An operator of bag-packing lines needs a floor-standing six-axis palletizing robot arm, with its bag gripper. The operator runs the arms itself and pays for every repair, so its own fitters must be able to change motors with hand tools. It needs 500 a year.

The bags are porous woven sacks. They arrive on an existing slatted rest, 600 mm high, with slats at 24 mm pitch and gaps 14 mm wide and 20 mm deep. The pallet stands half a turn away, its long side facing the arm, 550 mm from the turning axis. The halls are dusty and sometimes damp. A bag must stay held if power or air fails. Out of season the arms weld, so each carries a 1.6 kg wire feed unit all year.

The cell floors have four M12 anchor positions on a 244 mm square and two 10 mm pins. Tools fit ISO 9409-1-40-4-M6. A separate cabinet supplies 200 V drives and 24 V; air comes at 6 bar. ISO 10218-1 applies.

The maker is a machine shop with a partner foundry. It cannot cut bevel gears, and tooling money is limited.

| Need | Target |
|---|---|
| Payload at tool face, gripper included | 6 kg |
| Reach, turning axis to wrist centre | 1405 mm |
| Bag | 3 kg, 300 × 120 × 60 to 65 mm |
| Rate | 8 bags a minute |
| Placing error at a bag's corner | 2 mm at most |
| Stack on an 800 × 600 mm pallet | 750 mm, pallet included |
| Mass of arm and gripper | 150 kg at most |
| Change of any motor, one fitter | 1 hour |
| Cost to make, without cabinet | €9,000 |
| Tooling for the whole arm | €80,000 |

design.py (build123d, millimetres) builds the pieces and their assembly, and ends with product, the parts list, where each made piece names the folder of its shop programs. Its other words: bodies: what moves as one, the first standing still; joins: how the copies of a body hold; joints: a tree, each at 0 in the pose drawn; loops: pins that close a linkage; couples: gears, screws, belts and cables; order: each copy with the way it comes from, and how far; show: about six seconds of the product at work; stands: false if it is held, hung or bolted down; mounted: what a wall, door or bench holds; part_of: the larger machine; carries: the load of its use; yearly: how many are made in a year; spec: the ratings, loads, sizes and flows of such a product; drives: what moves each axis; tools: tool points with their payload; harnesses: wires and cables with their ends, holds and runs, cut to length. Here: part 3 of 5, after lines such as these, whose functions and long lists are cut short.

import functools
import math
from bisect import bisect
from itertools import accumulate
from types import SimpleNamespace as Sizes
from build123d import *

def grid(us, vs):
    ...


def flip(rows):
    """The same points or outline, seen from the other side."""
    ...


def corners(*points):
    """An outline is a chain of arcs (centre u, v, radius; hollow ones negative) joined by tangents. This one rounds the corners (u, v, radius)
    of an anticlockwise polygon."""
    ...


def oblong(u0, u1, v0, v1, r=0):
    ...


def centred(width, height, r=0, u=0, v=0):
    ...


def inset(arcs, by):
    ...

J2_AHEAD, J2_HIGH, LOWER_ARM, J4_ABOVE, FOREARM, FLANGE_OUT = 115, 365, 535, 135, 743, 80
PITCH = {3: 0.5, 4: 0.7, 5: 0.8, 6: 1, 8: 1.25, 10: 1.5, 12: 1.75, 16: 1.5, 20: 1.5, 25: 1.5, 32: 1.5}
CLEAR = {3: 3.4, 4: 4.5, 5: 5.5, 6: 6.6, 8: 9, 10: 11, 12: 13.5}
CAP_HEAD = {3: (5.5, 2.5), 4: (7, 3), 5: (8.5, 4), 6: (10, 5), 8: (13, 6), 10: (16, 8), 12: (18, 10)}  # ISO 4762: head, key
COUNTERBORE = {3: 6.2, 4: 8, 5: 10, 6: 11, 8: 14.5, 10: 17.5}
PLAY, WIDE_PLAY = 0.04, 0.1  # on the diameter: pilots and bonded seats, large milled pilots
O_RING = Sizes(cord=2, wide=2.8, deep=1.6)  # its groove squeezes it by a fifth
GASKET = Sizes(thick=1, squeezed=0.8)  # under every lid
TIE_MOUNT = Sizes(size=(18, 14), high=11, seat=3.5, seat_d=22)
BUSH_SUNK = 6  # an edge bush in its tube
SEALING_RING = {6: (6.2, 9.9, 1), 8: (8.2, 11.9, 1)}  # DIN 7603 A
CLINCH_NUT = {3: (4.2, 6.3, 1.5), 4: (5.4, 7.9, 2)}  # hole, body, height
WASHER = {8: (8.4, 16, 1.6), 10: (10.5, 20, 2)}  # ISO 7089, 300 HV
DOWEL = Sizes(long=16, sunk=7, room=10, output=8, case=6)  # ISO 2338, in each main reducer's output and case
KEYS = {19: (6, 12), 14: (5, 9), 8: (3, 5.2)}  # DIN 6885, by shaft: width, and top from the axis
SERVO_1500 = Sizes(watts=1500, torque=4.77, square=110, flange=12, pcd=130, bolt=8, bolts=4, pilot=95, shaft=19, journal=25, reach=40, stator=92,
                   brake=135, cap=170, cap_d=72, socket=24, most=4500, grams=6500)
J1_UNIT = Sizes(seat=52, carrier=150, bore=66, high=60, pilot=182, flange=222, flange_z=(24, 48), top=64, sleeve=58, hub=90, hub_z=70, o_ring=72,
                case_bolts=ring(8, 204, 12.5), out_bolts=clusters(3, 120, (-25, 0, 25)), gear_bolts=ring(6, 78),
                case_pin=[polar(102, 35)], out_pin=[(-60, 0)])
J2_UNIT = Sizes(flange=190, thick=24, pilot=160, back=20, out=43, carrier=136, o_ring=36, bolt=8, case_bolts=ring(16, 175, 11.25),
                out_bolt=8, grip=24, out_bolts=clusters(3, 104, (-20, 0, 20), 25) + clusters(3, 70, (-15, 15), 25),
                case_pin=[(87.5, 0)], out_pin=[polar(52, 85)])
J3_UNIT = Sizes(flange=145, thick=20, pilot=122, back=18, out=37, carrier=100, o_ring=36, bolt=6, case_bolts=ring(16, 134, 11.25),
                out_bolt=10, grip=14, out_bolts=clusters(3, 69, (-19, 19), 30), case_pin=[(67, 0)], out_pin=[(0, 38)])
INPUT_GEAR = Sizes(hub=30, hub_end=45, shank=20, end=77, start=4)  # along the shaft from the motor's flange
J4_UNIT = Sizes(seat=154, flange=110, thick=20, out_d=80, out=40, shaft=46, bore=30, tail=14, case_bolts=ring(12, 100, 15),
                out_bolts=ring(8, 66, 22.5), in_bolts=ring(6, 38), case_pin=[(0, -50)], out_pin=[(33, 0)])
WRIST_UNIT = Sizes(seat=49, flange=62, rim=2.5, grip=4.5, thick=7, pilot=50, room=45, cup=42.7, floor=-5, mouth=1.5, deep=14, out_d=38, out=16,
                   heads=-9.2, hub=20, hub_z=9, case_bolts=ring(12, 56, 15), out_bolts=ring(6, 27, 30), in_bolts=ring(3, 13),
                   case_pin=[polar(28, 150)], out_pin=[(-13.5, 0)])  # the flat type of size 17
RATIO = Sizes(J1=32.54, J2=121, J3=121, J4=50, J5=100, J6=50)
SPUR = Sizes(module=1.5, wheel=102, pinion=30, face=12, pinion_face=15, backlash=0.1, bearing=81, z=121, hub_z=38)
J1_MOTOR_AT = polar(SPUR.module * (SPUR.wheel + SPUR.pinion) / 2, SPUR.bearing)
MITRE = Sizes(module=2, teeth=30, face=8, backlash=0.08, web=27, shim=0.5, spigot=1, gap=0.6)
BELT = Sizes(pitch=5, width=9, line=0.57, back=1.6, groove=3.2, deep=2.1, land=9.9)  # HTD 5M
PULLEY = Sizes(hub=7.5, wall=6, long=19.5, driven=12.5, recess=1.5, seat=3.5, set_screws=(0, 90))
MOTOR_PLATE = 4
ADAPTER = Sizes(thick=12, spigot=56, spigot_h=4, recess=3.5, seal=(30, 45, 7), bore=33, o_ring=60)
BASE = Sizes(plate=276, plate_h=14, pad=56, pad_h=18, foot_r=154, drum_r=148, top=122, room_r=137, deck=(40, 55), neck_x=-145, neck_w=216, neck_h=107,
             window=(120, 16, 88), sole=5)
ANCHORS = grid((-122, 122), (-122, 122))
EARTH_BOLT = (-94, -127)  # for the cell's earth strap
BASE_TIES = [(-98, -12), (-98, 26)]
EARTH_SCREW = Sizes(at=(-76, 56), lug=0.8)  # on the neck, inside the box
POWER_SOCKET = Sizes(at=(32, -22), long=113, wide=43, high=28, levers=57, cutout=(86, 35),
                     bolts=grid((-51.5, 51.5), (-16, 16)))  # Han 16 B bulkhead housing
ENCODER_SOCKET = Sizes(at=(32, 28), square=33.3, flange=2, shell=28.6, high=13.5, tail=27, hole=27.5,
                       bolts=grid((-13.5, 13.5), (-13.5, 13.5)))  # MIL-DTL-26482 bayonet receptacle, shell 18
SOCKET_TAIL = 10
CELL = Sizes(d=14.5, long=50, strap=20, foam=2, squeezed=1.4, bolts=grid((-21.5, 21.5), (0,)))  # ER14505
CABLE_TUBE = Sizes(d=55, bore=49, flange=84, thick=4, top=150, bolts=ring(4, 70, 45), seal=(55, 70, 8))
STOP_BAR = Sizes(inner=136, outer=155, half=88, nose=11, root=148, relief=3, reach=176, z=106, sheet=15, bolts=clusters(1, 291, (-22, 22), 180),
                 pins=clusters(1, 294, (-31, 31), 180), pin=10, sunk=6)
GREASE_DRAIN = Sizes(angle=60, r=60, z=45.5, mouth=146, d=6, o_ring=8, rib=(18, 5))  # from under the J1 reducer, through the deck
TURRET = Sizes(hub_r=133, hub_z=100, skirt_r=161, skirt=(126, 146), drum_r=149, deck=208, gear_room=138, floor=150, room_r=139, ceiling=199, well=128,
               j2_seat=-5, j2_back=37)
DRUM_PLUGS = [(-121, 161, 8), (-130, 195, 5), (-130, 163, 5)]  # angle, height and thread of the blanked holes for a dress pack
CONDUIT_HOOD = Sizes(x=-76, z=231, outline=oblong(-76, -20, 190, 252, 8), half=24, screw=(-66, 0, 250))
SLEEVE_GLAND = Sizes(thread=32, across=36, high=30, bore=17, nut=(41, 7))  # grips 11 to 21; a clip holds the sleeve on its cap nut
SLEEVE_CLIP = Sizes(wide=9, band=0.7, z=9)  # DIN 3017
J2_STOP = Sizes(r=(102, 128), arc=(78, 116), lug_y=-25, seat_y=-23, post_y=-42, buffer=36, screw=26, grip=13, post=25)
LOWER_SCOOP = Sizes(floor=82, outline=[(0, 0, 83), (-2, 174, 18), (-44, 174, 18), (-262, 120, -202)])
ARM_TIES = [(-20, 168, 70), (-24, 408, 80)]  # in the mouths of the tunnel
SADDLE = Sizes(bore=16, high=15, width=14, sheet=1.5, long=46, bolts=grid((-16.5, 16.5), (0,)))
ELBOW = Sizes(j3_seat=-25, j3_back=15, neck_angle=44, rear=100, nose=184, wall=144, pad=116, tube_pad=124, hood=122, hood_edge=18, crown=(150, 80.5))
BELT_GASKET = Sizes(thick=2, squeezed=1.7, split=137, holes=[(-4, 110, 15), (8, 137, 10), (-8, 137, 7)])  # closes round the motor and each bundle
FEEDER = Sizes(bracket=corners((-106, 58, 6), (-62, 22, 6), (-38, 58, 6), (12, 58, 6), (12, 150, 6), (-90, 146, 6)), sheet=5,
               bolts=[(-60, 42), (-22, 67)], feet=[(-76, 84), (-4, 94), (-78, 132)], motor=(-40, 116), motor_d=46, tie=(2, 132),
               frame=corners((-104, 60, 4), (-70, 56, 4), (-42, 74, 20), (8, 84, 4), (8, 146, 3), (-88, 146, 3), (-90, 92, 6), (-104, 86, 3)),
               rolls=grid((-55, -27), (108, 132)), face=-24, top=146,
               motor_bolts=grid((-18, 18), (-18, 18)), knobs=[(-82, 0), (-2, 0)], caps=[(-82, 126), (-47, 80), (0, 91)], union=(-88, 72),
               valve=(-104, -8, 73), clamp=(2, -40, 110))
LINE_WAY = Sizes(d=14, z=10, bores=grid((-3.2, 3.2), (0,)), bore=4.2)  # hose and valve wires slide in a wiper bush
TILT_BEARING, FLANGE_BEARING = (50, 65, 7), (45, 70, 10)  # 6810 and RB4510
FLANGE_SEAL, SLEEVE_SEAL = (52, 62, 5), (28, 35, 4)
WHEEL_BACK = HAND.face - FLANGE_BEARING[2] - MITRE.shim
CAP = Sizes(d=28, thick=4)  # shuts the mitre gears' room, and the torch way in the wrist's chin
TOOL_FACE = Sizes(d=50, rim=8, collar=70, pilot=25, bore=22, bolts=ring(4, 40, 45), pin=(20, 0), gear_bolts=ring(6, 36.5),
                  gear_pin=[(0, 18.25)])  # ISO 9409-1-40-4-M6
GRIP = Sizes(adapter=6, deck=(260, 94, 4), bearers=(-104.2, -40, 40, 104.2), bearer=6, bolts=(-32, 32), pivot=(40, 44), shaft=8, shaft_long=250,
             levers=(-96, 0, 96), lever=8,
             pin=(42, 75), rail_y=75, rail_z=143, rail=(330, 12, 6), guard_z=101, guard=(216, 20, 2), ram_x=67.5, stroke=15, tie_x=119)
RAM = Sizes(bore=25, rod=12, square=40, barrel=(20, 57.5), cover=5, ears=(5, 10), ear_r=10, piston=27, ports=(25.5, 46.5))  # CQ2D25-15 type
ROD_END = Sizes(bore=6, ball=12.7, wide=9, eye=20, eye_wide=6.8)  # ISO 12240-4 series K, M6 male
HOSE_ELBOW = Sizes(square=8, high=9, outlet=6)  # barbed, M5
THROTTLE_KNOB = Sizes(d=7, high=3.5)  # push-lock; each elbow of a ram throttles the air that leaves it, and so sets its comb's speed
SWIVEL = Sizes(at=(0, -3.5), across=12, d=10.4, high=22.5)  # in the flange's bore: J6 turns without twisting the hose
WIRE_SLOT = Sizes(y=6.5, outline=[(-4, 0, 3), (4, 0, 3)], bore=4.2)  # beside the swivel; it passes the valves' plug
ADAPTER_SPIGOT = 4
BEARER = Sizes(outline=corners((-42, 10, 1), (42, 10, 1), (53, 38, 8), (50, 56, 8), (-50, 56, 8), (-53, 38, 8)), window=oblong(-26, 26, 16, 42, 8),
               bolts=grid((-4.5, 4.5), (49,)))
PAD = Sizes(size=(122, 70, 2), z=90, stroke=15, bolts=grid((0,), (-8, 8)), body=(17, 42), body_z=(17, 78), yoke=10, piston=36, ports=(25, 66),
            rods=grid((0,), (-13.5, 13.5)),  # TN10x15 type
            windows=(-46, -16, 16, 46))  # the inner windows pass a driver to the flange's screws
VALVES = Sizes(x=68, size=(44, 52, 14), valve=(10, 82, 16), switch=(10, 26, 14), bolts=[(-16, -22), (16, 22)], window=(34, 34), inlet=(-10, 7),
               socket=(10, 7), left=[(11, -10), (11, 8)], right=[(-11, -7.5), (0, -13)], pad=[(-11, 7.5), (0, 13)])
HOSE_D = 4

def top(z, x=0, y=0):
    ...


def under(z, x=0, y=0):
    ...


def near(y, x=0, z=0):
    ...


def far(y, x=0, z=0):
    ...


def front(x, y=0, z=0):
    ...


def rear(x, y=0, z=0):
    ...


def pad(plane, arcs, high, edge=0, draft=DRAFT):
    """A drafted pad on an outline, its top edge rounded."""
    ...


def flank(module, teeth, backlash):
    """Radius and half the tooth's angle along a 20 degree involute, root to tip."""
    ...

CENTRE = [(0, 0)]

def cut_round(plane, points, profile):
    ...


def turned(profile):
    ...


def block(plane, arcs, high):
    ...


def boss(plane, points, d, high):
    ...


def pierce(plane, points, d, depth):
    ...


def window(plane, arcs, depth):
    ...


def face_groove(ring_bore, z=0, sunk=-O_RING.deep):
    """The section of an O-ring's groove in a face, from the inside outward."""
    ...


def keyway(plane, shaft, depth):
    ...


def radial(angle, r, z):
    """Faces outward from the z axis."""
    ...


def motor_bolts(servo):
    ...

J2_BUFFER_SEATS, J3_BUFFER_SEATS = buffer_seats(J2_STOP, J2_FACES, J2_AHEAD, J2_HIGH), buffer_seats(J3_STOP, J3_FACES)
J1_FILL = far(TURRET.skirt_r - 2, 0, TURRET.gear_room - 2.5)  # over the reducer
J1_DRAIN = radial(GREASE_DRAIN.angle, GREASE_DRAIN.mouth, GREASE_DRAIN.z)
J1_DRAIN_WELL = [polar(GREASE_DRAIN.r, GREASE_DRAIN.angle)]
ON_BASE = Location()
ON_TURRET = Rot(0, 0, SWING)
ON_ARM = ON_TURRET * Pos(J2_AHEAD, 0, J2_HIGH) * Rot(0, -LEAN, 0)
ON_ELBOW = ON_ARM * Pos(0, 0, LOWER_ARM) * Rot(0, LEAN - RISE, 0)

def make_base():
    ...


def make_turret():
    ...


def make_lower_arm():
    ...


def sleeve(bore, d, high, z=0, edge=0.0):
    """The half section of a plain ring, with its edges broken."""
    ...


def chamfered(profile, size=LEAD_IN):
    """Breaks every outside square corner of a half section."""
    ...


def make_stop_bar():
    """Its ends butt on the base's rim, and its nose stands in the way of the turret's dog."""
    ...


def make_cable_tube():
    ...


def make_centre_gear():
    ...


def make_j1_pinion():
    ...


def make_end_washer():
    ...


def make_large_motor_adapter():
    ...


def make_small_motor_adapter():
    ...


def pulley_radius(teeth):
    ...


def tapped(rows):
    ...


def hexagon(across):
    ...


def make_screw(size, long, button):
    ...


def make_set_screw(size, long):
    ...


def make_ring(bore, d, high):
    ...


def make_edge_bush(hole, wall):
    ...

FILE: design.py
def make_clinch_nut(size):
    hole, d, high = CLINCH_NUT[size]
    with BuildPart() as nut:
        turned([(size / 2, -0.9), (hole / 2, -0.9), (hole / 2, 0), (d / 2, 0), (d / 2, high), (size / 2, high)])
    return nut.part


def make_lip_seal(shaft, d, high):
    a, b = shaft / 2, d / 2
    with BuildPart() as seal:
        turned([(a + 0.4, 0), (b, 0), (b, high), (b - 1, high), (b - 1, 1.2), (a + 1.4, 1.2), (a + 1.4, high - 0.5), (a, high - 0.5), (a, high - 2)])
    return seal.part


def make_o_ring(bore):
    with BuildPart() as seal:
        Torus((bore + O_RING.cord) / 2, O_RING.cord / 2)
    return seal.part


def make_gland(thread, bore, across, high):
    with BuildPart() as gland:
        turned([(0, -10), (thread / 2, -10), (thread / 2, 0), (across / 2 - 0.5, 0), (across / 2 - 0.5, high, high / 8), (0, high)])
        block(Plane.XY, hexagon(across), 4)
        pierce(top(high), CENTRE, bore, high + 10)
        pierce(under(-10), CENTRE, max(bore, thread - 7), high)
    return gland.part


def make_sleeve_clip():
    c, r = SLEEVE_CLIP, SLEEVE_GLAND.across / 2 - 0.5
    with BuildPart() as clip:
        turned(sleeve(2 * r, 2 * (r + c.band), c.wide))
        block(near(7), oblong(r + 0.1, r + 9, 0, c.wide, 2), 14)
        block(near(-7, r + 4.8, c.wide / 2), hexagon(7), 6)
    return clip.part


def make_bulkhead():
    with BuildPart() as fitting:
        boss(top(-10), CENTRE, 12, 22)
        block(Plane.XY, hexagon(15), 4)
        pierce(top(12), CENTRE, 8, 7)
        pierce(top(12), CENTRE, 4, 22)
    return fitting.part


def make_power_socket():
    s = POWER_SOCKET
    latch, cheek = s.long / 2 - 12.5, (s.levers - s.wide) / 2 + 0.1
    with BuildPart() as socket:
        block(Plane.XY, centred(s.long, s.wide, 4), 4)
        block(top(-SOCKET_TAIL), centred(s.cutout[0] - 2, s.cutout[1] - 1, 3), SOCKET_TAIL)
        block(top(4), centred(s.long - 20, s.wide, 5), s.high - 4)
        window(top(s.high), centred(*s.cutout, 3), 14)
        for way in (-1, 1):
            for y in (s.levers / 2, cheek - s.levers / 2):
                block(near(y), [(way * (latch - 6), 15, 5), (way * latch, s.high + 8, 2.5)], cheek)
            boss(near(23), [(way * latch, s.high + 8)], 4, 46)
        pierce(top(4), s.bolts, CLEAR[4], 4)
    return socket.part


def make_encoder_socket():
    s = ENCODER_SOCKET
    with BuildPart() as socket:
        block(Plane.XY, centred(s.square, s.square, 3), s.flange)
        turned([(0, -SOCKET_TAIL), (s.tail / 2, -SOCKET_TAIL), (s.tail / 2, 0), (s.shell / 2, 0), (s.shell / 2, s.high), (s.shell / 2 - 2, s.high),
                (s.shell / 2 - 2, 4), (0, 4)])
        for angle in (90, 210, 330):
            boss(radial(angle, s.shell / 2 - 1, s.high - 3), CENTRE, 2, 2.5)
        pierce(top(s.flange), s.bolts, 3.2, s.flange)
    return socket.part


def make_battery_pack():
    r = CELL.d / 2
    with BuildPart() as pack:
        block(near(CELL.long / 2), [(-r, r, r), (r, r, r)], CELL.long)
    return pack.part


def make_battery_foam():
    with BuildPart() as foam:
        block(Plane.XY, centred(CELL.strap, CELL.strap), CELL.foam)
    return foam.part


def make_tie_mount():
    m = TIE_MOUNT
    with BuildPart() as mount:
        block(Plane.XY, centred(*m.size, 3), m.high)
        window(near(-10), oblong(-5, 5, m.high - 5.2, m.high - 1.8), 20)
        pierce(top(m.high), CENTRE, 8, m.high - m.seat)
        pierce(top(m.seat), CENTRE, CLEAR[4], m.seat)
    return mount.part


def make_buffer(s):
    high = s.seat_y - s.post_y
    with BuildPart() as buffer:
        block(Plane.XY, centred(s.r[1] - s.r[0], s.buffer, 2, 0, s.buffer / 2 - s.screw), high)
        pierce(top(high), CENTRE, COUNTERBORE[5], high - s.grip)
        pierce(top(high), CENTRE, CLEAR[5], high)
    return buffer.part


def servo_section(s):
    """A square with its corners cut back to clear the flange screws."""
    a = s.square / 2
    b = (s.pcd / 2 - CAP_HEAD[s.bolt][0] / 2 - 0.6) * math.sqrt(2) - a
    return corners(*[(u, v, 3) for u, v in ((a, -b), (a, b), (b, a), (-b, a), (-a, b), (-a, -b), (-b, -a), (b, -a))])


def socket_centre(s, encoder):
    aside = (14 if encoder else -14) * (s.socket > 20)
    return Vector(s.square / 2 + s.socket / 2, aside, (s.brake + (s.cap if encoder else s.stator)) / 2 - 3)


def servo_socket(s, encoder):
    c = socket_centre(s, encoder)
    block(front(s.square / 4, c.Y, c.Z), centred(s.socket, max(s.socket - 3, 11), 2), s.square / 4 + s.socket)


def make_servo_stator(s):
    with BuildPart() as stator:
        block(Plane.XY, centred(s.square, s.square, s.square / 16), s.flange)
        block(top(s.flange), servo_section(s), s.stator - s.flange)
        boss(top(-2.5), CENTRE, s.pilot - PLAY, 2.5)
        pierce(top(s.flange), motor_bolts(s), CLEAR[s.bolt], s.flange)
        pierce(top(s.stator), CENTRE, s.square / 2 + 1, s.stator - 2 * s.flange)
        pierce(top(s.stator), CENTRE, s.journal + PLAY, s.stator + 3)
    return stator.part


def shaft_taps(s):
    return [(under(-s.reach), CENTRE, 6, 18)] if s.shaft == 19 else []

def make_servo_rotor(s):
    """The motor comes with its key in the shaft."""
    r, (wide, key_top) = (s.shaft - PLAY / 2) / 2, KEYS[s.shaft]
    with BuildPart() as rotor:
        turned(chamfered([(0, -s.reach), (r, -s.reach), (r, -3), (s.journal / 2, -3), (s.journal / 2, 2 * s.flange + 0.1),
                          (s.square / 4, 2 * s.flange + 0.1), (s.square / 4, s.stator - 0.1), (r, s.stator - 0.1), (r, s.brake + 8),
                          (0, s.brake + 8)]))
        block(top(2 - s.reach), oblong(r / 2, key_top, 0.01 - wide / 2, wide / 2 - 0.01), s.reach - 8)
        tapped(shaft_taps(s))
    return rotor.part


def make_servo_brake(s):
    with BuildPart() as brake:
        block(top(s.stator), servo_section(s), s.brake - s.stator)
        servo_socket(s, False)
        pierce(top(s.brake), CENTRE, s.shaft + PLAY, s.brake - s.stator)
    return brake.part


def make_servo_encoder(s):
    with BuildPart() as encoder:
        turned([(s.shaft / 2 + 1, s.brake), (s.cap_d / 2, s.brake), (s.cap_d / 2 - 1, s.cap, s.cap_d / 10), (0, s.cap), (0, s.brake + 9),
                (s.shaft / 2 + 1, s.brake + 9)])
        servo_socket(s, True)
    return encoder.part


def o_ring_groove(d, z):
    """On a rising outside wall."""
    low, high, floor = z - O_RING.wide / 2, z + O_RING.wide / 2, d / 2 - O_RING.deep
    return [(d / 2, low), (floor, low), (floor, high), (d / 2, high)]


def tapped_round(profile, taps=(), holes=()):
    with BuildPart() as part:
        turned(chamfered(profile, 0.3))
        tapped([*taps, *holes])
    return part.part


J1_CARRIER_TAPS = [(under(0), J1_UNIT.out_bolts, 10, 22)]
J1_SLEEVE_TAPS = [(top(J1_UNIT.hub_z), J1_UNIT.gear_bolts, 5, 7)]


def make_j1_case():
    u, (low, high), r = J1_UNIT, J1_UNIT.flange_z, (J1_UNIT.pilot - WIDE_PLAY) / 2
    inner = u.carrier / 2 + 0.03
    return tapped_round([(inner, 5), (r, 5), (r, low), (u.flange / 2, low), (u.flange / 2, high), (r, high), *o_ring_groove(2 * r, high + 7),
                         (r, u.top), (inner, u.top), (inner, 52.05), (inner + 6, 52.05), (inner + 6, 13.95), (inner, 13.95)],
                        holes=[(top(high), u.case_bolts, CLEAR[8], high - low), (top(high), u.case_pin, DOWEL.case, DOWEL.room)])


def make_j1_carrier():
    u, r = J1_UNIT, (J1_UNIT.carrier - PLAY) / 2
    return tapped_round([(u.bore / 2, 0), *face_groove(u.o_ring, 0, O_RING.deep), (r, 0), (r, 14), (r + 6, 14), (r + 6, 52), (r, 52), (r, u.high),
                         (u.bore / 2, u.high), (u.bore / 2, 40.05), (38, 40.05), (38, 29.95), (u.bore / 2, 29.95)], J1_CARRIER_TAPS,
                        [(under(0), u.out_pin, DOWEL.output, DOWEL.room), (top(u.high), J1_DRAIN_WELL, GREASE_DRAIN.d, u.high)])


def make_j1_sleeve():
    u, r = J1_UNIT, (J1_UNIT.bore - PLAY) / 2
    return tapped_round([(u.sleeve / 2, 30), (37.9, 30), (37.9, 40), (r, 40), (r, u.high + 1), (u.hub / 2, u.high + 1), (u.hub / 2, u.hub_z),
                         (r, u.hub_z), (r, u.hub_z + 5), (u.sleeve / 2, u.hub_z + 5)], J1_SLEEVE_TAPS)


def make_cycloidal_case(u):
    r, inner = (u.pilot - PLAY) / 2, u.carrier / 2 + 0.03
    race = [(inner, u.out - 9.95), (inner + 4, u.out - 9.95), (inner + 4, -8.05), (inner, -8.05)]
    return tapped_round([(inner, -u.back), (r, -u.back), *o_ring_groove(2 * r, -8), (r, 0), (u.flange / 2, 0), (u.flange / 2, u.thick), (r, u.thick),
                         (r, u.out - 3), (inner, u.out - 3), *race],
                        holes=[(top(u.thick), u.case_bolts, CLEAR[u.bolt], u.thick), (under(0), u.case_pin, DOWEL.case, DOWEL.room)])


def carrier_taps(u):
    return [(top(u.out), u.out_bolts, u.out_bolt, 18)]


def make_cycloidal_carrier(u):
    r, g = (u.carrier - PLAY) / 2, INPUT_GEAR
    return tapped_round([(g.hub / 2 + 1.5, 2 - u.back), (r, 2 - u.back), (r, -8), (r + 4, -8), (r + 4, u.out - 10), (r, u.out - 10), (r, u.out),
                         *face_groove(u.o_ring, u.out)[::-1], (g.shank / 2 + 1, u.out), (g.shank / 2 + 1, -5), (g.hub / 2 + 1.5, -5)],
                        carrier_taps(u), [(top(u.out), u.out_pin, DOWEL.output, DOWEL.room)])


def make_input_gear():
    """In the motor's frame. The planet teeth that it drives are inside the reducer."""
    g, end = INPUT_GEAR, SERVO_1500.reach
    with BuildPart() as gear:
        turned(chamfered([(3.3, -g.end), (g.shank / 2, -g.end), (g.shank / 2, -g.hub_end), (g.hub / 2, -g.hub_end), (g.hub / 2, -g.start),
                          (9.5, -g.start), (9.5, -end), (3.3, -end)]))
        keyway(top(-g.start), SERVO_1500.shaft, end - g.start)
    return gear.part


J4_OUTPUT_TAPS = [(top(J4_UNIT.out), J4_UNIT.out_bolts, 4, 10)]
J4_INPUT_TAPS = [(under(-J4_UNIT.tail), J4_UNIT.in_bolts, 3, 7)]
PINION_BACK = WRIST_UNIT.seat - WRIST_UNIT.out - MITRE.shim
PINION_TAPS = [(top(PINION_BACK), WRIST_UNIT.out_bolts, 4, PINION_BACK - MITRE.web)]
WRIST_INPUT_TAPS = [(top(WRIST_UNIT.hub_z), WRIST_UNIT.in_bolts, 3, 6)]


def make_j4_case():
    u, r = J4_UNIT, (J4_UNIT.flange - PLAY) / 2
    a, b = u.shaft / 2 + 0.03, u.out_d / 2 + 0.03
    return tapped_round([(a, 0), (r, 0), (r, u.thick), (45.5, u.thick), (45.5, u.thick + 9), (b, u.thick + 9), (b, 24.05), (b + 3, 24.05),
                         (b + 3, 5.95), (a, 5.95)], holes=[(top(u.thick), u.case_bolts, CLEAR[4], u.thick), (under(0), flip(u.case_pin), 4, 6)])


def make_j4_output():
    u, r = J4_UNIT, (J4_UNIT.out_d - PLAY) / 2
    return tapped_round([(31, 6), (r + 3, 6), (r + 3, 24), (r, 24), (r, u.out), (u.bore / 2, u.out), (u.bore / 2, 20), (31, 20)], J4_OUTPUT_TAPS,
                        [(top(u.out), u.out_pin, 4, 5)])


def make_j4_generator():
    u, r = J4_UNIT, (J4_UNIT.shaft - PLAY) / 2
    return tapped_round([(u.bore / 2, -u.tail), (r, -u.tail), (r, 6.05), (30.9, 6.05), (30.9, 19.9), (u.bore / 2, 19.9)], J4_INPUT_TAPS)


def make_wrist_case():
    u, r = WRIST_UNIT, (WRIST_UNIT.pilot - PLAY / 2) / 2
    b = u.out_d / 2 + 0.03
    return tapped_round([(b, -u.deep), (r, -u.deep), (r, 0), (u.flange / 2, 0), (u.flange / 2, u.rim), (u.room / 2, u.rim), (u.room / 2, -10.05),
                         (b, -10.05)], holes=[(top(u.rim), u.case_bolts, CLEAR[3], u.rim), (top(u.rim), u.case_pin, 3, u.rim)])


def make_wrist_cap():
    """Carries the wave generator's bearing and seal; the case's screws hold it."""
    u, a, r = WRIST_UNIT, WRIST_UNIT.hub / 2 + 0.03, (WRIST_UNIT.room - PLAY) / 2
    return tapped_round([(a, u.mouth), (r, u.mouth), (r, u.rim), (u.flange / 2, u.rim), (u.flange / 2, u.grip), (r + 2, u.grip), (r + 2, u.thick),
                         (a, u.thick)], holes=[(top(u.grip), u.case_bolts, CLEAR[3], u.grip - u.rim)])


def make_wrist_output():
    """Its screws go in from inside the flexspline's cup, before the wave generator."""
    u, r, wall, lip = WRIST_UNIT, (WRIST_UNIT.out_d - PLAY) / 2, WRIST_UNIT.room / 2 - 0.05, WRIST_UNIT.mouth - 0.05
    return tapped_round([(0, -u.out), (r, -u.out), (r, -10), (wall, -10), (wall, lip), (u.cup / 2, lip), (u.cup / 2, u.floor), (0, u.floor)],
                        holes=[(top(u.floor), u.out_bolts, 7.5, u.floor - u.heads), (top(u.heads), u.out_bolts, CLEAR[4], u.out + u.heads),
                               (under(-u.out), u.out_pin, 3, 4)])


def make_wrist_generator():
    u, r, cam = WRIST_UNIT, (WRIST_UNIT.hub - PLAY) / 2, WRIST_UNIT.cup / 2 - 0.1
    return tapped_round([(0, u.floor + 0.1), (cam, u.floor + 0.1), (cam, u.mouth - 0.1), (r, u.mouth - 0.1), (r, u.hub_z), (0, u.hub_z)],
                        WRIST_INPUT_TAPS)


def mitre_gear(hub, holes, seat):
    """One of a matched pair of ground mitre gears, its apex at the origin, bored to order: the shop has no bevel generator."""
    m, c = MITRE, math.sqrt(0.5)
    pitch_r = m.module * m.teeth / 2
    cone_r, small = pitch_r / c, 1 - m.face * c / pitch_r
    on_cone = lambda h, k=1: (k * (pitch_r + h * c), k * (pitch_r - h * c))
    side = [(r * math.cos(a) - cone_r, r * math.sin(a))
            for r, a in ((r, math.pi * c / m.teeth - half) for r, half in flank(m.module, m.teeth / c, m.backlash / 2))]

    def gap(k):
        left, right = ([Vector(on_cone(h, k)[0], way * k * t, on_cone(h, k)[1]) for h, t in side + [(m.module + 1, side[-1][1])]] for way in (1, -1))
        return Wire([Edge.make_spline(left[:-1]), *Wire.make_polygon([left[-2], left[-1], right[-1], right[-2]], close=False).edges(),
                     Edge.make_spline(right[-2::-1]), Edge.make_line(right[0], left[0])])

    cutter = Solid.make_loft([gap(small - 0.01), gap(1.01)], ruled=True)
    with BuildPart() as gear:
        turned([(hub[-1][0], seat), (on_cone(-3, small)[0] - 0.5, seat), on_cone(-3, small), on_cone(m.module, small), on_cone(m.module),
                on_cone(-3), *hub])
        add([cutter.rotate(Axis.Z, 360 * k / m.teeth) for k in range(m.teeth)], mode=Mode.SUBTRACT)
        for points, d in holes:
            pierce(under(seat), points, d, 20)
    return gear.part


def make_mitre_pinion():
    u, back, r = WRIST_UNIT, PINION_BACK, (WRIST_UNIT.out_d - PLAY / 2) / 2
    return mitre_gear([(r + 5, back + 2), (r, back + 2), (r, back), (4, back)], [(u.out_bolts, 4), (u.out_pin, 3)], MITRE.web)


def make_mitre_wheel():
    spigot, end = (FLANGE_BEARING[0] - WIDE_PLAY) / 2, WHEEL_BACK + MITRE.spigot
    return mitre_gear([(26, 34), (26, WHEEL_BACK), (spigot, WHEEL_BACK), (spigot, end), ((SLEEVE_SEAL[0] + PLAY / 2) / 2, end)],
                      [(TOOL_FACE.gear_bolts, CLEAR[3]), (TOOL_FACE.gear_pin, 4)], MITRE.web + 1)


def make_belt(teeth, centres):
    loop = [(0, 0, pulley_radius(teeth[1]) + 0.02), (centres, 0, pulley_radius(teeth[0]) + 0.02)]
    with BuildPart() as belt:
        block(Plane.XY, inset(loop, -BELT.back), BELT.width)  # teeth
        window(top(BELT.width), loop, BELT.width)
    return belt.part


FEEDER_TAPS = [(far(ELBOW.j3_back), flip(FEEDER.feet), 6, 12), (far(ELBOW.j3_back, *FEEDER.motor), FEEDER.motor_bolts, 4, 9),
               (top(FEEDER.top, 0, -14), FEEDER.knobs, 6, 10),
               (near(FEEDER.face), FEEDER.caps, 4, 8), (near(FEEDER.face), [FEEDER.union, FEEDER.clamp[::2]], 6, 10),
               (rear(*FEEDER.valve), CENTRE, 10, 10)]


def make_feeder_frame():
    f, back = FEEDER, ELBOW.j3_back
    with BuildPart() as frame:
        add(pad(near(back), f.frame, back - f.face, 1.5, draft=0))
        window(near(f.face), oblong(-70, -12, 94, 160, 4), 12)
        boss(near(-12), f.rolls, 22, 10)
        boss(near(-22), f.rolls, 9, 6)
        for (x, z), end in zip(f.rolls[1::2], (-84, 0)):
            block(near(-23), [(x, z + 3, 7), (end, z + 8, 5)], 3)
        boss(near(f.face), [(-80, 100), (-80, 112), (-24, 86), (-66, 68)], 7, 3)
        tapped(FEEDER_TAPS)
    return frame.part


def make_feeder_knob():
    with BuildPart() as knob:
        turned([(0, -8), (3, -8), (3, 10), (5, 13), (6, 30, 2), (0, 30)])
    return knob.part


def make_feeder_motor():
    r = FEEDER.motor_d / 2
    with BuildPart() as motor:
        block(Plane.XY, centred(2 * r, 2 * r, 5), 28)
        turned([(0, 28), (r - 2, 28), (r - 2, 76, 4), (0, 76)])
        pierce(top(28), FEEDER.motor_bolts, CLEAR[4], 28)
    return motor.part


def make_screw_in_part(stud, d, high, round_head=True):
    with BuildPart() as part:
        turned([(0, -6), (stud / 2, -6), (stud / 2, 0), (d / 2, 0), (d / 2, high, 1.5), (0, high)])
        if not round_head:
            block(Plane.XY, hexagon(d + 3), high / 2)
    return part.part


def make_feeder_clamp():
    high = FEEDER.face - FEEDER.clamp[1]
    with BuildPart() as clamp:
        block(front(-7), oblong(-12, 12, 0, high + 12, 4), 14)
        boss(far(12, 0, high), CENTRE, 9, 6)
        boss(under(0), CENTRE, 6, 8)
        pierce(front(7, 0, high), CENTRE, SADDLE.bore, 14)
    return clamp.part


RAM_LENGTH = math.dist((-GRIP.pivot[0], GRIP.pivot[1]), GRIP.pin)
RAM_PORTS = [far(RAM.square / 2, 0, z) for z in RAM.ports]
PAD_PORTS = [far(PAD.body[1] / 2, 0, z) for z in PAD.ports]


def hose_elbow(plane):
    block(plane, centred(HOSE_ELBOW.square, HOSE_ELBOW.square, 2), HOSE_ELBOW.high)


def make_hose_elbow():
    with BuildPart() as elbow:
        hose_elbow(Plane.XY)
        boss(under(0), CENTRE, 5, 4)
    return elbow.part


def make_air_swivel():
    """Its collet turns on a ball bearing inside"""
    s = SWIVEL
    with BuildPart() as swivel:
        turned([(1, -4), (2.5, -4), (2.5, 0), (s.d / 2, 0), (s.d / 2, s.high, 1), (1, s.high)])
        block(Plane.XY, hexagon(s.across), 10)
        pierce(top(10), CENTRE, 2, 10)
    return swivel.part


def make_wire_grommet():
    with BuildPart() as grommet:
        block(Plane.XY, WIRE_SLOT.outline, GRIP.adapter + ADAPTER_SPIGOT)
        pierce(under(0), CENTRE, WIRE_SLOT.bore, GRIP.adapter + ADAPTER_SPIGOT)
    return grommet.part


def make_line_bush():
    w = LINE_WAY
    with BuildPart() as bush:
        turned([(0, 0), (w.d / 2, 0), (w.d / 2, 8), (w.d / 2 - 1, 8), (w.d / 2 - 1, 2), (0, 2)])
        pierce(top(2), w.bores, w.bore, 2)
    return bush.part


def make_ram_barrel():
    (start, end), (inside, outside), rod, far_end = RAM.barrel, RAM.ears, RAM.rod / 2 + 0.03, RAM.piston + 6 + GRIP.stroke
    with BuildPart() as barrel:
        block(top(start - RAM.cover), centred(RAM.square, RAM.square, 5), end - start + RAM.cover)
        cut_round(Plane.XY, CENTRE, [(0, RAM.piston), (RAM.bore / 2, RAM.piston), (RAM.bore / 2, far_end), (rod, far_end), (rod, end), (0, end)])
        for x in (-outside, inside):
            block(front(x), [(0, 0, RAM.ear_r), (0, start - RAM.cover + 1, RAM.ear_r)], outside - inside)
        pierce(front(outside), CENTRE, GRIP.shaft + 2, 2 * outside)
        for port in RAM_PORTS:
            hose_elbow(port)
            boss(port.offset(HOSE_ELBOW.high), CENTRE, THROTTLE_KNOB.d, THROTTLE_KNOB.high)
    return barrel.part


def make_ram_rod():
    piston, r, z, end, e = RAM.bore / 2 - 0.03, RAM.rod / 2, RAM.piston, RAM.barrel[1] + 5, ROD_END
    with BuildPart() as rod:
        turned([(0, z), (piston, z), (piston, z + 6), (r, z + 6), (r, end), (e.bore / 2, end), (e.bore / 2, RAM_LENGTH - 8), (0, RAM_LENGTH - 8)])
        block(top(end), hexagon(10), 3.2)
        boss(front(-e.eye_wide / 2, 0, RAM_LENGTH), CENTRE, e.eye, e.eye_wide)
        with Locations(front(0, 0, RAM_LENGTH)):
            Sphere(e.ball / 2 + 0.03, mode=Mode.SUBTRACT)
    return rod.part


def make_rod_end_ball():
    e = ROD_END
    with BuildPart() as ball:
        turned(sleeve(e.bore, e.eye, e.wide, -e.wide / 2))
        Sphere(e.ball / 2, mode=Mode.INTERSECT)
    return ball.part


PAD_YOKE_TAPS = [(top(PAD.z), PAD.bolts, 4, 7)]


def make_pad_cylinder():
    (start, end), far_end = PAD.body_z, PAD.piston + 4 + PAD.stroke
    with BuildPart() as cylinder:
        block(top(start), centred(*PAD.body, 2), end - start)
        cut_round(top(0), PAD.rods, [(0, PAD.piston), (5, PAD.piston), (5, far_end), (3.03, far_end), (3.03, end), (0, end)])
        for port in PAD_PORTS:
            hose_elbow(port)
        pierce(front(PAD.body[0] / 2), BEARER.bolts, CLEAR[4], PAD.body[0])
    return cylinder.part


def make_pad_rods():
    with BuildPart() as rods:
        boss(top(PAD.piston), PAD.rods, 9.94, 4)
        boss(top(PAD.piston), PAD.rods, 6, PAD.z - PAD.yoke - PAD.piston)
        block(top(PAD.z - PAD.yoke), centred(16, 41, 2), PAD.yoke)
        tapped(PAD_YOKE_TAPS)
    return rods.part


def make_valve_island():
    v, (long, wide, high) = VALVES, VALVES.size
    with BuildPart() as island:
        block(Plane.XY, centred(long, wide, 2), high)
        for side in (-1, 1):
            add(pad(top(high), centred(*v.valve[:2], 2, 5.3 * side), v.valve[2], 1, 0))
            add(pad(top(high), centred(*v.switch[:2], 2, 16 * side), v.switch[2], 1, 0))
        boss(rear(-long / 2, 0, high / 2), grid((-20, 20), (0,)), 8, 8)  # silencers
        pierce(top(high), v.bolts, CLEAR[3], high)
        pierce(under(0), v.left + v.right + v.pad, HOSE_D, 6)
        pierce(front(long / 2), [v.inlet], HOSE_D, 6)
    return island.part


# ---- Where every copy stands, on which body, and when it goes in
# Cap screws are class 12.9; into aluminium they are tightened as class 8.8. All but the plugs and the earth screws go in with threadlocker.
# Lip seals, bushes, caps, dowels, clinch fasteners and the spring pin are sold oversize for their bores, and are drawn as fitted
PIECES, PLACES, SHAPES, JOINS = {}, {}, {}, []
BODIES = {"base": []}
BLUE, CAST_ALLOY, BAR_ALLOY, SHEET_ALLOY = "#0f58b8 paint", "aluminium A356", "aluminium 6061-T6", "aluminium 5052-H32"
URETHANE = "#0f58b8 plastic"


def enter(name, on, places, shape, entry):
    """Adds copies of a piece to a body, and gives their names."""
    places = places if isinstance(places, list) else [places]
    names = [f"{name}-{len(PLACES.get(name, [])) + k + 1}" for k in range(len(places))]
    PIECES[name], SHAPES[name] = entry, shape if isinstance(shape, tuple) else (shape,)
    PLACES.setdefault(name, []).extend(places)
    BODIES.setdefault(on, []).extend(names)
    return names


def copies(name):
    make, *sizes = SHAPES[name]
    shape = make(*sizes)
    return [place * shape for place in PLACES[name]]


def place_of(copy):
    name, _, number = copy.rpartition("-")
    return PLACES[name][int(number) - 1]


def point(frame, *at):
    return [round(v, 3) for v in (frame * Pos(*at)).position]


def way(frame, *along):
    return [round(v, 6) for v in ((frame * Pos(*along)).position - frame.position).normalized()]


def spots(frame, plane, points=CENTRE):
    return [frame * plane.location * Pos(*p) for p in points]


def made(name, on, places, shape, material, finish):
    return enter(name, on, places, shape, {"folder": name.lower().replace(" ", "_"), "material": material, "finish": finish})


def bought(name, on, places, shape, what, finish=None, grams=None, taps=(), stud=None, **words):
    threads = [{"male": False, "d": d, "pitch": PITCH[d], "from": point(plane.location, *p, 0), "to": point(plane.location, *p, -depth)}
               for plane, points, d, depth in taps for p in points]
    threads += [{"male": True, "d": stud[0], "pitch": PITCH[stud[0]], "from": [0, 0, 0], "to": [0, 0, -stud[1]]}] if stud else []
    return enter(name, on, places, shape, {key: value
            for key, value in {"bought": what, "finish": finish, "grams": grams, "threads": threads, **words}.items() if value})


def put(names, frame=None, along=(0, 0, 1), travel=60):
    """A step of the order: the copies come from that way in the frame, or along their own z."""
    return {"put": names, "from": way(place_of(names[0]) if frame is None else frame, *along), "travel": travel}


def led(names, frame, *moves):
    return {"put": names, "path": [[round(v * Vector(m).length, 4) for v in way(frame, *m)] for m in moves]}


def group(name, steps, frame=None, along=(0, 0, 1), travel=100):
    return [{"group": name, "steps": steps}, {"put": ["@" + name]} if frame is None else put(["@" + name], frame, along, travel)]


def screws(on, places, size, long, button=False, painted=False, travel=0):
    name = f"{(('Cap', 'Button'), ('Painted', 'Painted button'))[painted][button]} screw M{size}x{long}"
    return put(bought(name, on, places, (make_screw, size, long, button), f"ISO{7380 if button else 4762} M{size}x{long}",
                      BLUE if painted else "blackened steel"), travel=travel or long + 2)


def joined(names, other, how):
    JOINS.extend([name, other, how] for name in names)
    return names


def dowels(on, faces, d, long, sunk, pressed_in):
    names = bought(f"Dowel {d}x{long}", on, [face * Pos(0, 0, -sunk) for face in faces], (make_ring, 0, d, long), f"ISO2338 {d}x{long}")
    return put(joined(names, pressed_in, "press"), travel=long + 2)


def gasket(name, on, face, shape, sheet=GASKET):
    return made(name, on, face * Pos(0, 0, (sheet.squeezed - sheet.thick) / 2), shape, "rubber NBR", "black rubber")


def buffers(name, on, frame, stop, seats, grams):
    places, size = [frame * seat.location for seat in seats], f"{stop.buffer} x {stop.r[1] - stop.r[0]} x {stop.seat_y - stop.post_y}"
    return [put(bought(name, on, places, (make_buffer, stop), f"urethane buffer block 90 Shore A, {size}, with a steel bush for M5", URETHANE, grams,
                       material="rubber PU"), travel=30),
            screws(on, [place * Pos(0, 0, stop.grip) for place in places], 5, stop.grip + 12, painted=True)]


def lip_seal(on, place, size, housing):
    title = "{}x{}x{}".format(*size)
    return joined(bought(f"Lip seal {title}", on, place, (make_lip_seal, *size), f"radial shaft seal {title} NBR", "black rubber",
                         material="rubber NBR"), housing, "press")


def sealing_cap(on, place, housing):
    return joined(bought("Sealing cap", on, place, (make_ring, 0, CAP.d, CAP.thick), f"sealing end cap {CAP.d}x{CAP.thick} NBR", "black rubber", 5),
                  housing, "press")


def o_ring(on, place, fitted):
    """A stock ring, drawn at the bore to which its groove stretches it."""
    size = f"{math.floor(fitted)}x{O_RING.cord}"
    return bought(f"O-ring {size}", on, place, (make_o_ring, fitted), f"ORING {size}", "black rubber")


def face_ring(on, face, size):
    return put(o_ring(on, face * Pos(0, 0, -O_RING.deep / 2), size), travel=12)


def pilot_ring(on, place, pilot):
    return {"put": o_ring(on, place, pilot - 2 * O_RING.deep), "in_place": "opened"}  # stretched over the pilot, not cut


def sealing_ring(on, place, size=6):
    return put(bought(f"Sealing ring {size}", on, place, (make_ring, *SEALING_RING[size]), f"copper sealing ring DIN 7603 A {size}x{size + 4}",
                      "copper", 0.4, material="copper"), travel=12)


def sealed_screw(on, place, long):
    return [sealing_ring(on, place), screws(on, place * Pos(0, 0, SEALING_RING[6][2]), 6, long)]


def screw_plug(on, place, size=6):
    head, long = place * Pos(0, 0, SEALING_RING[size][2]), size + 2
    return [sealing_ring(on, place, size),
            put(bought(f"Screw plug M{size}", on, head, (make_screw, size, long, False), f"ISO4762 M{size}x{long}", BLUE), travel=12)]


def gland(on, place, thread, bore, across, high, what="cable gland", finish="black plastic"):
    return put(bought(f"Gland M{thread}", on, place, (make_gland, thread, bore, across, high), f"{what} M{thread}x1.5", finish, thread,
                      stud=(thread, 8), material="PA6"), travel=12)


def edge_bush(on, place, hole, tube, wall=0.8):
    return put(joined(bought(f"Edge bush {hole}", on, place, (make_edge_bush, hole, wall), f"barbed push-in edge bush for a bore of {hole}",
                             "black plastic", material="PA6"), tube, "press"), travel=10)


def tie_mount(on, place):
    mount = bought("Tie mount", on, place, make_tie_mount, "screw-on cable tie mount M4", "black plastic", 2, material="PA6")
    return [put(mount, travel=12), screws(on, place * Pos(0, 0, TIE_MOUNT.seat), 4, 8, button=True)]


def servo(joint, on, place, s, turn=0):
    what = f"AC servo motor 200 V {s.watts} W {s.torque} N m 3000 rpm ({s.most} at most), {s.square} flange, with 24 V brake and 17-bit absolute encoder"
    MOTORS[joint] = Sizes(place=place, servo=s)
    return {"put": bought(f"{joint} motor stator", on, place, (make_servo_stator, s), what, "black paint", 0.52 * s.grams)
            + bought(f"{joint} motor rotor", f"{joint} rotor", place * Rot(0, 0, turn), (make_servo_rotor, s), what, "steel", 0.23 * s.grams,
                     shaft_taps(s))
            + bought(f"{joint} motor brake", on, place, (make_servo_brake, s), what, "black paint", 0.2 * s.grams)
            + bought(f"{joint} motor encoder", on, place, (make_servo_encoder, s), what, "black plastic", 0.05 * s.grams)}


MOTORS = {}
FLIP = Rot(180, 0, 0)
UP, DOWN, AHEAD, BEHIND, RIGHT, LEFT = (0, 0, 1), (0, 0, -1), (1, 0, 0), (-1, 0, 0), (0, -1, 0), (0, 1, 0)


def pedestal():
    """Base, J1 reducer and turret are screwed together from below, on the bench."""
    u, at, what = J1_UNIT, Pos(0, 0, J1_UNIT.seat), f"hollow cycloidal reducer RV-50C type, ratio {RATIO.J1}, 490 N m, with main bearings"
    gear = ON_TURRET * at * Rot(0, 0, SPUR.bearing)
    reducer = [{"put": bought("J1 reducer case", "turret", ON_TURRET * at, make_j1_case, what, "steel", 6200)
                + bought("J1 reducer carrier", "base", at, make_j1_carrier, what, "steel", 7800, J1_CARRIER_TAPS)
                + bought("J1 reducer input", "J1 gear", gear, make_j1_sleeve, what, "steel", 600, J1_SLEEVE_TAPS)},
               pilot_ring("turret", at * Pos(0, 0, u.flange_z[1] + 7), u.pilot), face_ring("base", at * FLIP, u.o_ring),
               put(made("Centre gear", "J1 gear", gear * Pos(0, 0, u.hub_z), make_centre_gear, "case-hardening steel 16MnCr5", "steel")),
               screws("J1 gear", spots(gear, top(u.hub_z + SPUR.face - 5.5), u.gear_bolts), 5, 12)]
    bar = STOP_BAR
    base = [{"put": made("Base", "base", ON_BASE, make_base, "cast iron", BLUE)},
            dowels("base", spots(at, top(0), u.out_pin), DOWEL.output, DOWEL.long, DOWEL.sunk, "Base-1"),
            face_ring("base", at * Pos(*J1_DRAIN_WELL[0]), GREASE_DRAIN.o_ring), *screw_plug("base", J1_DRAIN.location, 8),
            dowels("base", spots(ON_BASE, top(bar.z), bar.pins), bar.pin, 2 * bar.sheet, bar.sheet, "Base-1"),
            put(made("Stop bar", "base", Pos(0, 0, bar.z), make_stop_bar, "structural steel S355", BLUE), travel=30),
            screws("base", spots(ON_BASE, top(bar.z + bar.sheet - bar.sunk), bar.bolts), 8, 20)]
    steps = [{"put": made("Turret", "turret", ON_TURRET, make_turret, "ductile iron", BLUE)},
             put(lip_seal("turret", under(TURRET.gear_room + CABLE_TUBE.seal[2]).location, CABLE_TUBE.seal, "Turret-1")),
             dowels("turret", spots(ON_TURRET, under(TURRET.hub_z), flip(u.case_pin)), DOWEL.case, DOWEL.long, DOWEL.sunk, "Turret-1"),
             *group("J1 reducer", reducer, ON_BASE, DOWN),
             screws("turret", spots(ON_TURRET * at, under(u.flange_z[0]), flip(u.case_bolts)), 8, 40),
             *group("base", base, ON_BASE, DOWN), screws("base", spots(ON_BASE, under(BASE.deck[0]), u.out_bolts), 10, 30),
             put(o_ring("base", Pos(0, 0, BASE.deck[0] + O_RING.wide / 2), CABLE_TUBE.d), along=DOWN)]
    c, mouth = CABLE_TUBE, BASE.deck[0] - CABLE_TUBE.thick
    tube = [{"put": made("Cable tube", "base", Pos(0, 0, BASE.deck[0]), make_cable_tube, "steel C45", "blackened steel")},
            *[edge_bush("base", end.location, c.bore, "Cable tube-1", 1.5) for end in (under(mouth + BUSH_SUNK), top(c.top - BUSH_SUNK))]]
    steps += [*group("cable tube", tube, ON_BASE, DOWN, 160), screws("base", spots(ON_BASE, under(mouth), c.bolts), 4, 10, button=True),
              *[step for place in BASE_TIES for step in tie_mount("base", under(BASE.deck[0] + 2, *place).location)],
              *screw_plug("turret", ON_TURRET * J1_FILL.location, 8), *screw_plug("turret", ON_TURRET * Pos(*CONDUIT_HOOD.screw)),
              *[screws("turret", spots(ON_TURRET, radial(angle, TURRET.drum_r, z)), size, 10, button=True, painted=True)
                for angle, z, size in DRUM_PLUGS],
              put(bought("Earth screw", "base", spots(ON_BASE, rear(BASE.neck_x - EARTH_SCREW.lug, *EARTH_SCREW.at)), (make_screw, 5, 8, False),
                         "ISO4762 M5x8", "zinc steel"), travel=12)]
    return [*group("pedestal", steps), screws("base", spots(ON_BASE, top(BASE.pad_h), [EARTH_BOLT]), 6, 12)]


def anchors():
    """The robot is built and wired on a stand; these go in on site."""
    shape = (make_screw, 12, BASE.pad_h, False)
    names = bought("Anchor screw", "base", spots(ON_BASE, top(BASE.pad_h), ANCHORS), shape, "cap-head floor anchor M12", "blackened steel",
                   stud=(12, BASE.pad_h), hosted=True)
    return [led(names[k::2], ON_BASE, (0, 0, 130), (0, side * 130, 0)) for k, side in enumerate((-1, 1))]


def main_motor(joint, on, seat, s, shaft_parts, turn=0):
    """A motor on its adapter and seal, with what its shaft carries, goes in as one."""
    flange = seat * Pos(0, 0, ADAPTER.thick)
    size, shape = ("Large", make_large_motor_adapter) if s is SERVO_1500 else ("Small", make_small_motor_adapter)
    adapter = made(f"{size} motor adapter", on, seat, shape, BAR_ALLOY, "aluminium")
    steps = [{"put": adapter}, put(lip_seal(on, seat * under(ADAPTER.seal[2] - ADAPTER.spigot_h).location, ADAPTER.seal, adapter[0])),
             face_ring(on, seat * FLIP, ADAPTER.o_ring),
             put(servo(joint, on, flange, s, turn)["put"]), *shaft_parts(flange * Rot(0, 0, turn))]
    return [*group(f"{joint} motor", steps, seat, travel=80),
            screws(on, spots(flange, top(s.flange), motor_bolts(s)), s.bolt, 35 if s.bolt == 8 else 30, travel=0 if joint == "J1" else s.cap)]


def j1_drive():
    def pinion(shaft):
        end = shaft * Pos(0, 0, SPUR.z - TURRET.floor - ADAPTER.thick)
        return [put(made("J1 pinion", "J1 rotor", end, make_j1_pinion, "case-hardening steel 16MnCr5", "steel"), along=DOWN),
                put(made("End washer", "J1 rotor", end * FLIP, make_end_washer, "mild steel S235", "blackened steel")),
                *sealed_screw("J1 rotor", end * under(-3).location, 16)]

    return main_motor("J1", "turret", ON_TURRET * Pos(*J1_MOTOR_AT, TURRET.floor) * Rot(0, 0, 90), SERVO_1500, pinion,
                      SPUR.bearing + 90 + 180 / SPUR.pinion)


def cycloidal_joint(joint, on, housing, u, s, seat, output, motor_seat, torque, grams):
    what = f"cycloidal reducer RV-E type, {u.flange} flange, ratio {getattr(RATIO, joint)}, {torque} N m, with main bearings and input gear"

    def input_gear(shaft):
        return [put(bought(f"{joint} reducer input", f"{joint} rotor", shaft, make_input_gear, what, "steel", 200), along=DOWN),
                *sealed_screw(f"{joint} rotor", shaft * under(-INPUT_GEAR.end).location, 50)]

    unit = [{"put": bought(f"{joint} reducer case", on, seat, (make_cycloidal_case, u), what, BLUE, 0.4 * grams)
             + bought(f"{joint} reducer carrier", "lower arm", output, (make_cycloidal_carrier, u), what, "steel", 0.6 * grams, carrier_taps(u))},
            pilot_ring(on, seat * Pos(0, 0, -8), u.pilot), face_ring("lower arm", output * Pos(0, 0, u.out), u.o_ring)]
    return [dowels(on, spots(seat, top(0), u.case_pin), DOWEL.case, DOWEL.long, DOWEL.sunk, housing), *group(f"{joint} reducer", unit, seat),
            screws(on, spots(seat, top(u.thick), u.case_bolts), u.bolt, 40 if u.bolt == 8 else 35, painted=True),
            *main_motor(joint, on, motor_seat, s, input_gear)]


def output_screws(u, z, seat, floor):
    face, washer = near(seat - u.out - u.grip, 0, z), WASHER[u.out_bolt]
    return [put(bought(f"Hardened washer M{u.out_bolt}", "lower arm", spots(ON_ARM, face, u.out_bolts), (make_ring, *washer),
                       f"ISO7089 M{u.out_bolt}", BLUE), travel=15),
            screws("lower arm", spots(ON_ARM, face.offset(washer[2]), u.out_bolts), u.out_bolt, u.grip + 16, painted=True),
            *screw_plug("lower arm", ON_ARM * near(5 - floor, 0, z).location)]


def shoulder():
    seat, back = ON_TURRET * near(TURRET.j2_seat, J2_AHEAD, J2_HIGH).location, ON_TURRET * far(TURRET.j2_back, J2_AHEAD, J2_HIGH).location
    arm = [{"put": made("Lower arm", "lower arm", ON_ARM, make_lower_arm, CAST_ALLOY, BLUE)},
           *[dowels("lower arm", spots(ON_ARM, far(y - u.out, 0, z), flip(u.out_pin)), DOWEL.output, DOWEL.long, DOWEL.sunk, "Lower arm-1")
             for u, z, y in ((J2_UNIT, 0, TURRET.j2_seat), (J3_UNIT, LOWER_ARM, ELBOW.j3_seat))]]
    for x, z, floor in ARM_TIES:
        arm += tie_mount("lower arm", ON_ARM * near(1 - floor, x, z).location * Rot(0, 0, 90))
    return [*cycloidal_joint("J2", "turret", "Turret-1", J2_UNIT, SERVO_1500, seat, ON_ARM * near(TURRET.j2_seat).location, back * Rot(0, 0, 90),
                             412, 9300),
            *screw_plug("turret", back * Pos(68, 0)),
            *buffers("Stop buffer", "turret", ON_TURRET, J2_STOP, J2_BUFFER_SEATS, 24),
            *group("lower arm", arm, ON_ARM, RIGHT, 30), *output_screws(J2_UNIT, 0, TURRET.j2_seat, LOWER_SCOOP.floor)]


def belt_motor(joint, on, s, flange, plate, pulley, teeth_from):
    """A motor on its slotted plate, with its pulley, whose teeth begin so far from the flange."""
    hub = flange * under(PULLEY.long - BELT.land - teeth_from).location
    grubs = [hub * radial(angle, tip + 4, PULLEY.hub / 2).location for angle, tip in zip(PULLEY.set_screws, (KEYS[s.shaft][1], s.shaft / 2))]
    return [{"put": plate}, put(servo(joint, on, flange, s)["put"]),
            screws(on, spots(flange, top(s.flange), motor_bolts(s)), s.bolt, s.flange + MOTOR_PLATE),
            put(made(pulley[0], f"{joint} rotor", hub, pulley[1], BAR_ALLOY, "aluminium")),
            *[put(bought("Set screw M3x4", f"{joint} rotor", grub, (make_set_screw, 3, 4), "ISO4026 M3x4"), travel=10) for grub in grubs]]

def belt(joint, on, frame, teeth, toward):
    centres = math.hypot(*toward)
    length = BELT.pitch * round((2 * centres + BELT.pitch * sum(teeth) / 2 + ((teeth[1] - teeth[0]) * BELT.pitch / math.tau) ** 2 / centres) / BELT.pitch)
    place = frame * Rot(0, 0, math.degrees(math.atan2(toward[1], toward[0])))
    return {"put": bought(f"{joint} belt", on, place, (make_belt, teeth, centres), f"toothed belt HTD {length}-5M-9", "black rubber",
                          material="rubber CR"), "in_place": "wound"}  # an endless belt, slipped over the pulleys


def belt_lid_steps(half, seal, lid, bolts, way_in):
    x = ELBOW.rear - BELT_GASKET.squeezed
    return [put(gasket(f"{half} belt gasket", "elbow", ON_ELBOW * front(x).location, seal, BELT_GASKET), ON_ELBOW, way_in, 100),
            put(made(f"{half} belt lid", "elbow", ON_ELBOW * rear(x).location, lid, CAST_ALLOY, BLUE), ON_ELBOW, way_in, 100),
            screws("elbow", spots(ON_ELBOW, rear(x - 4), flip(bolts)), 3, 12)]
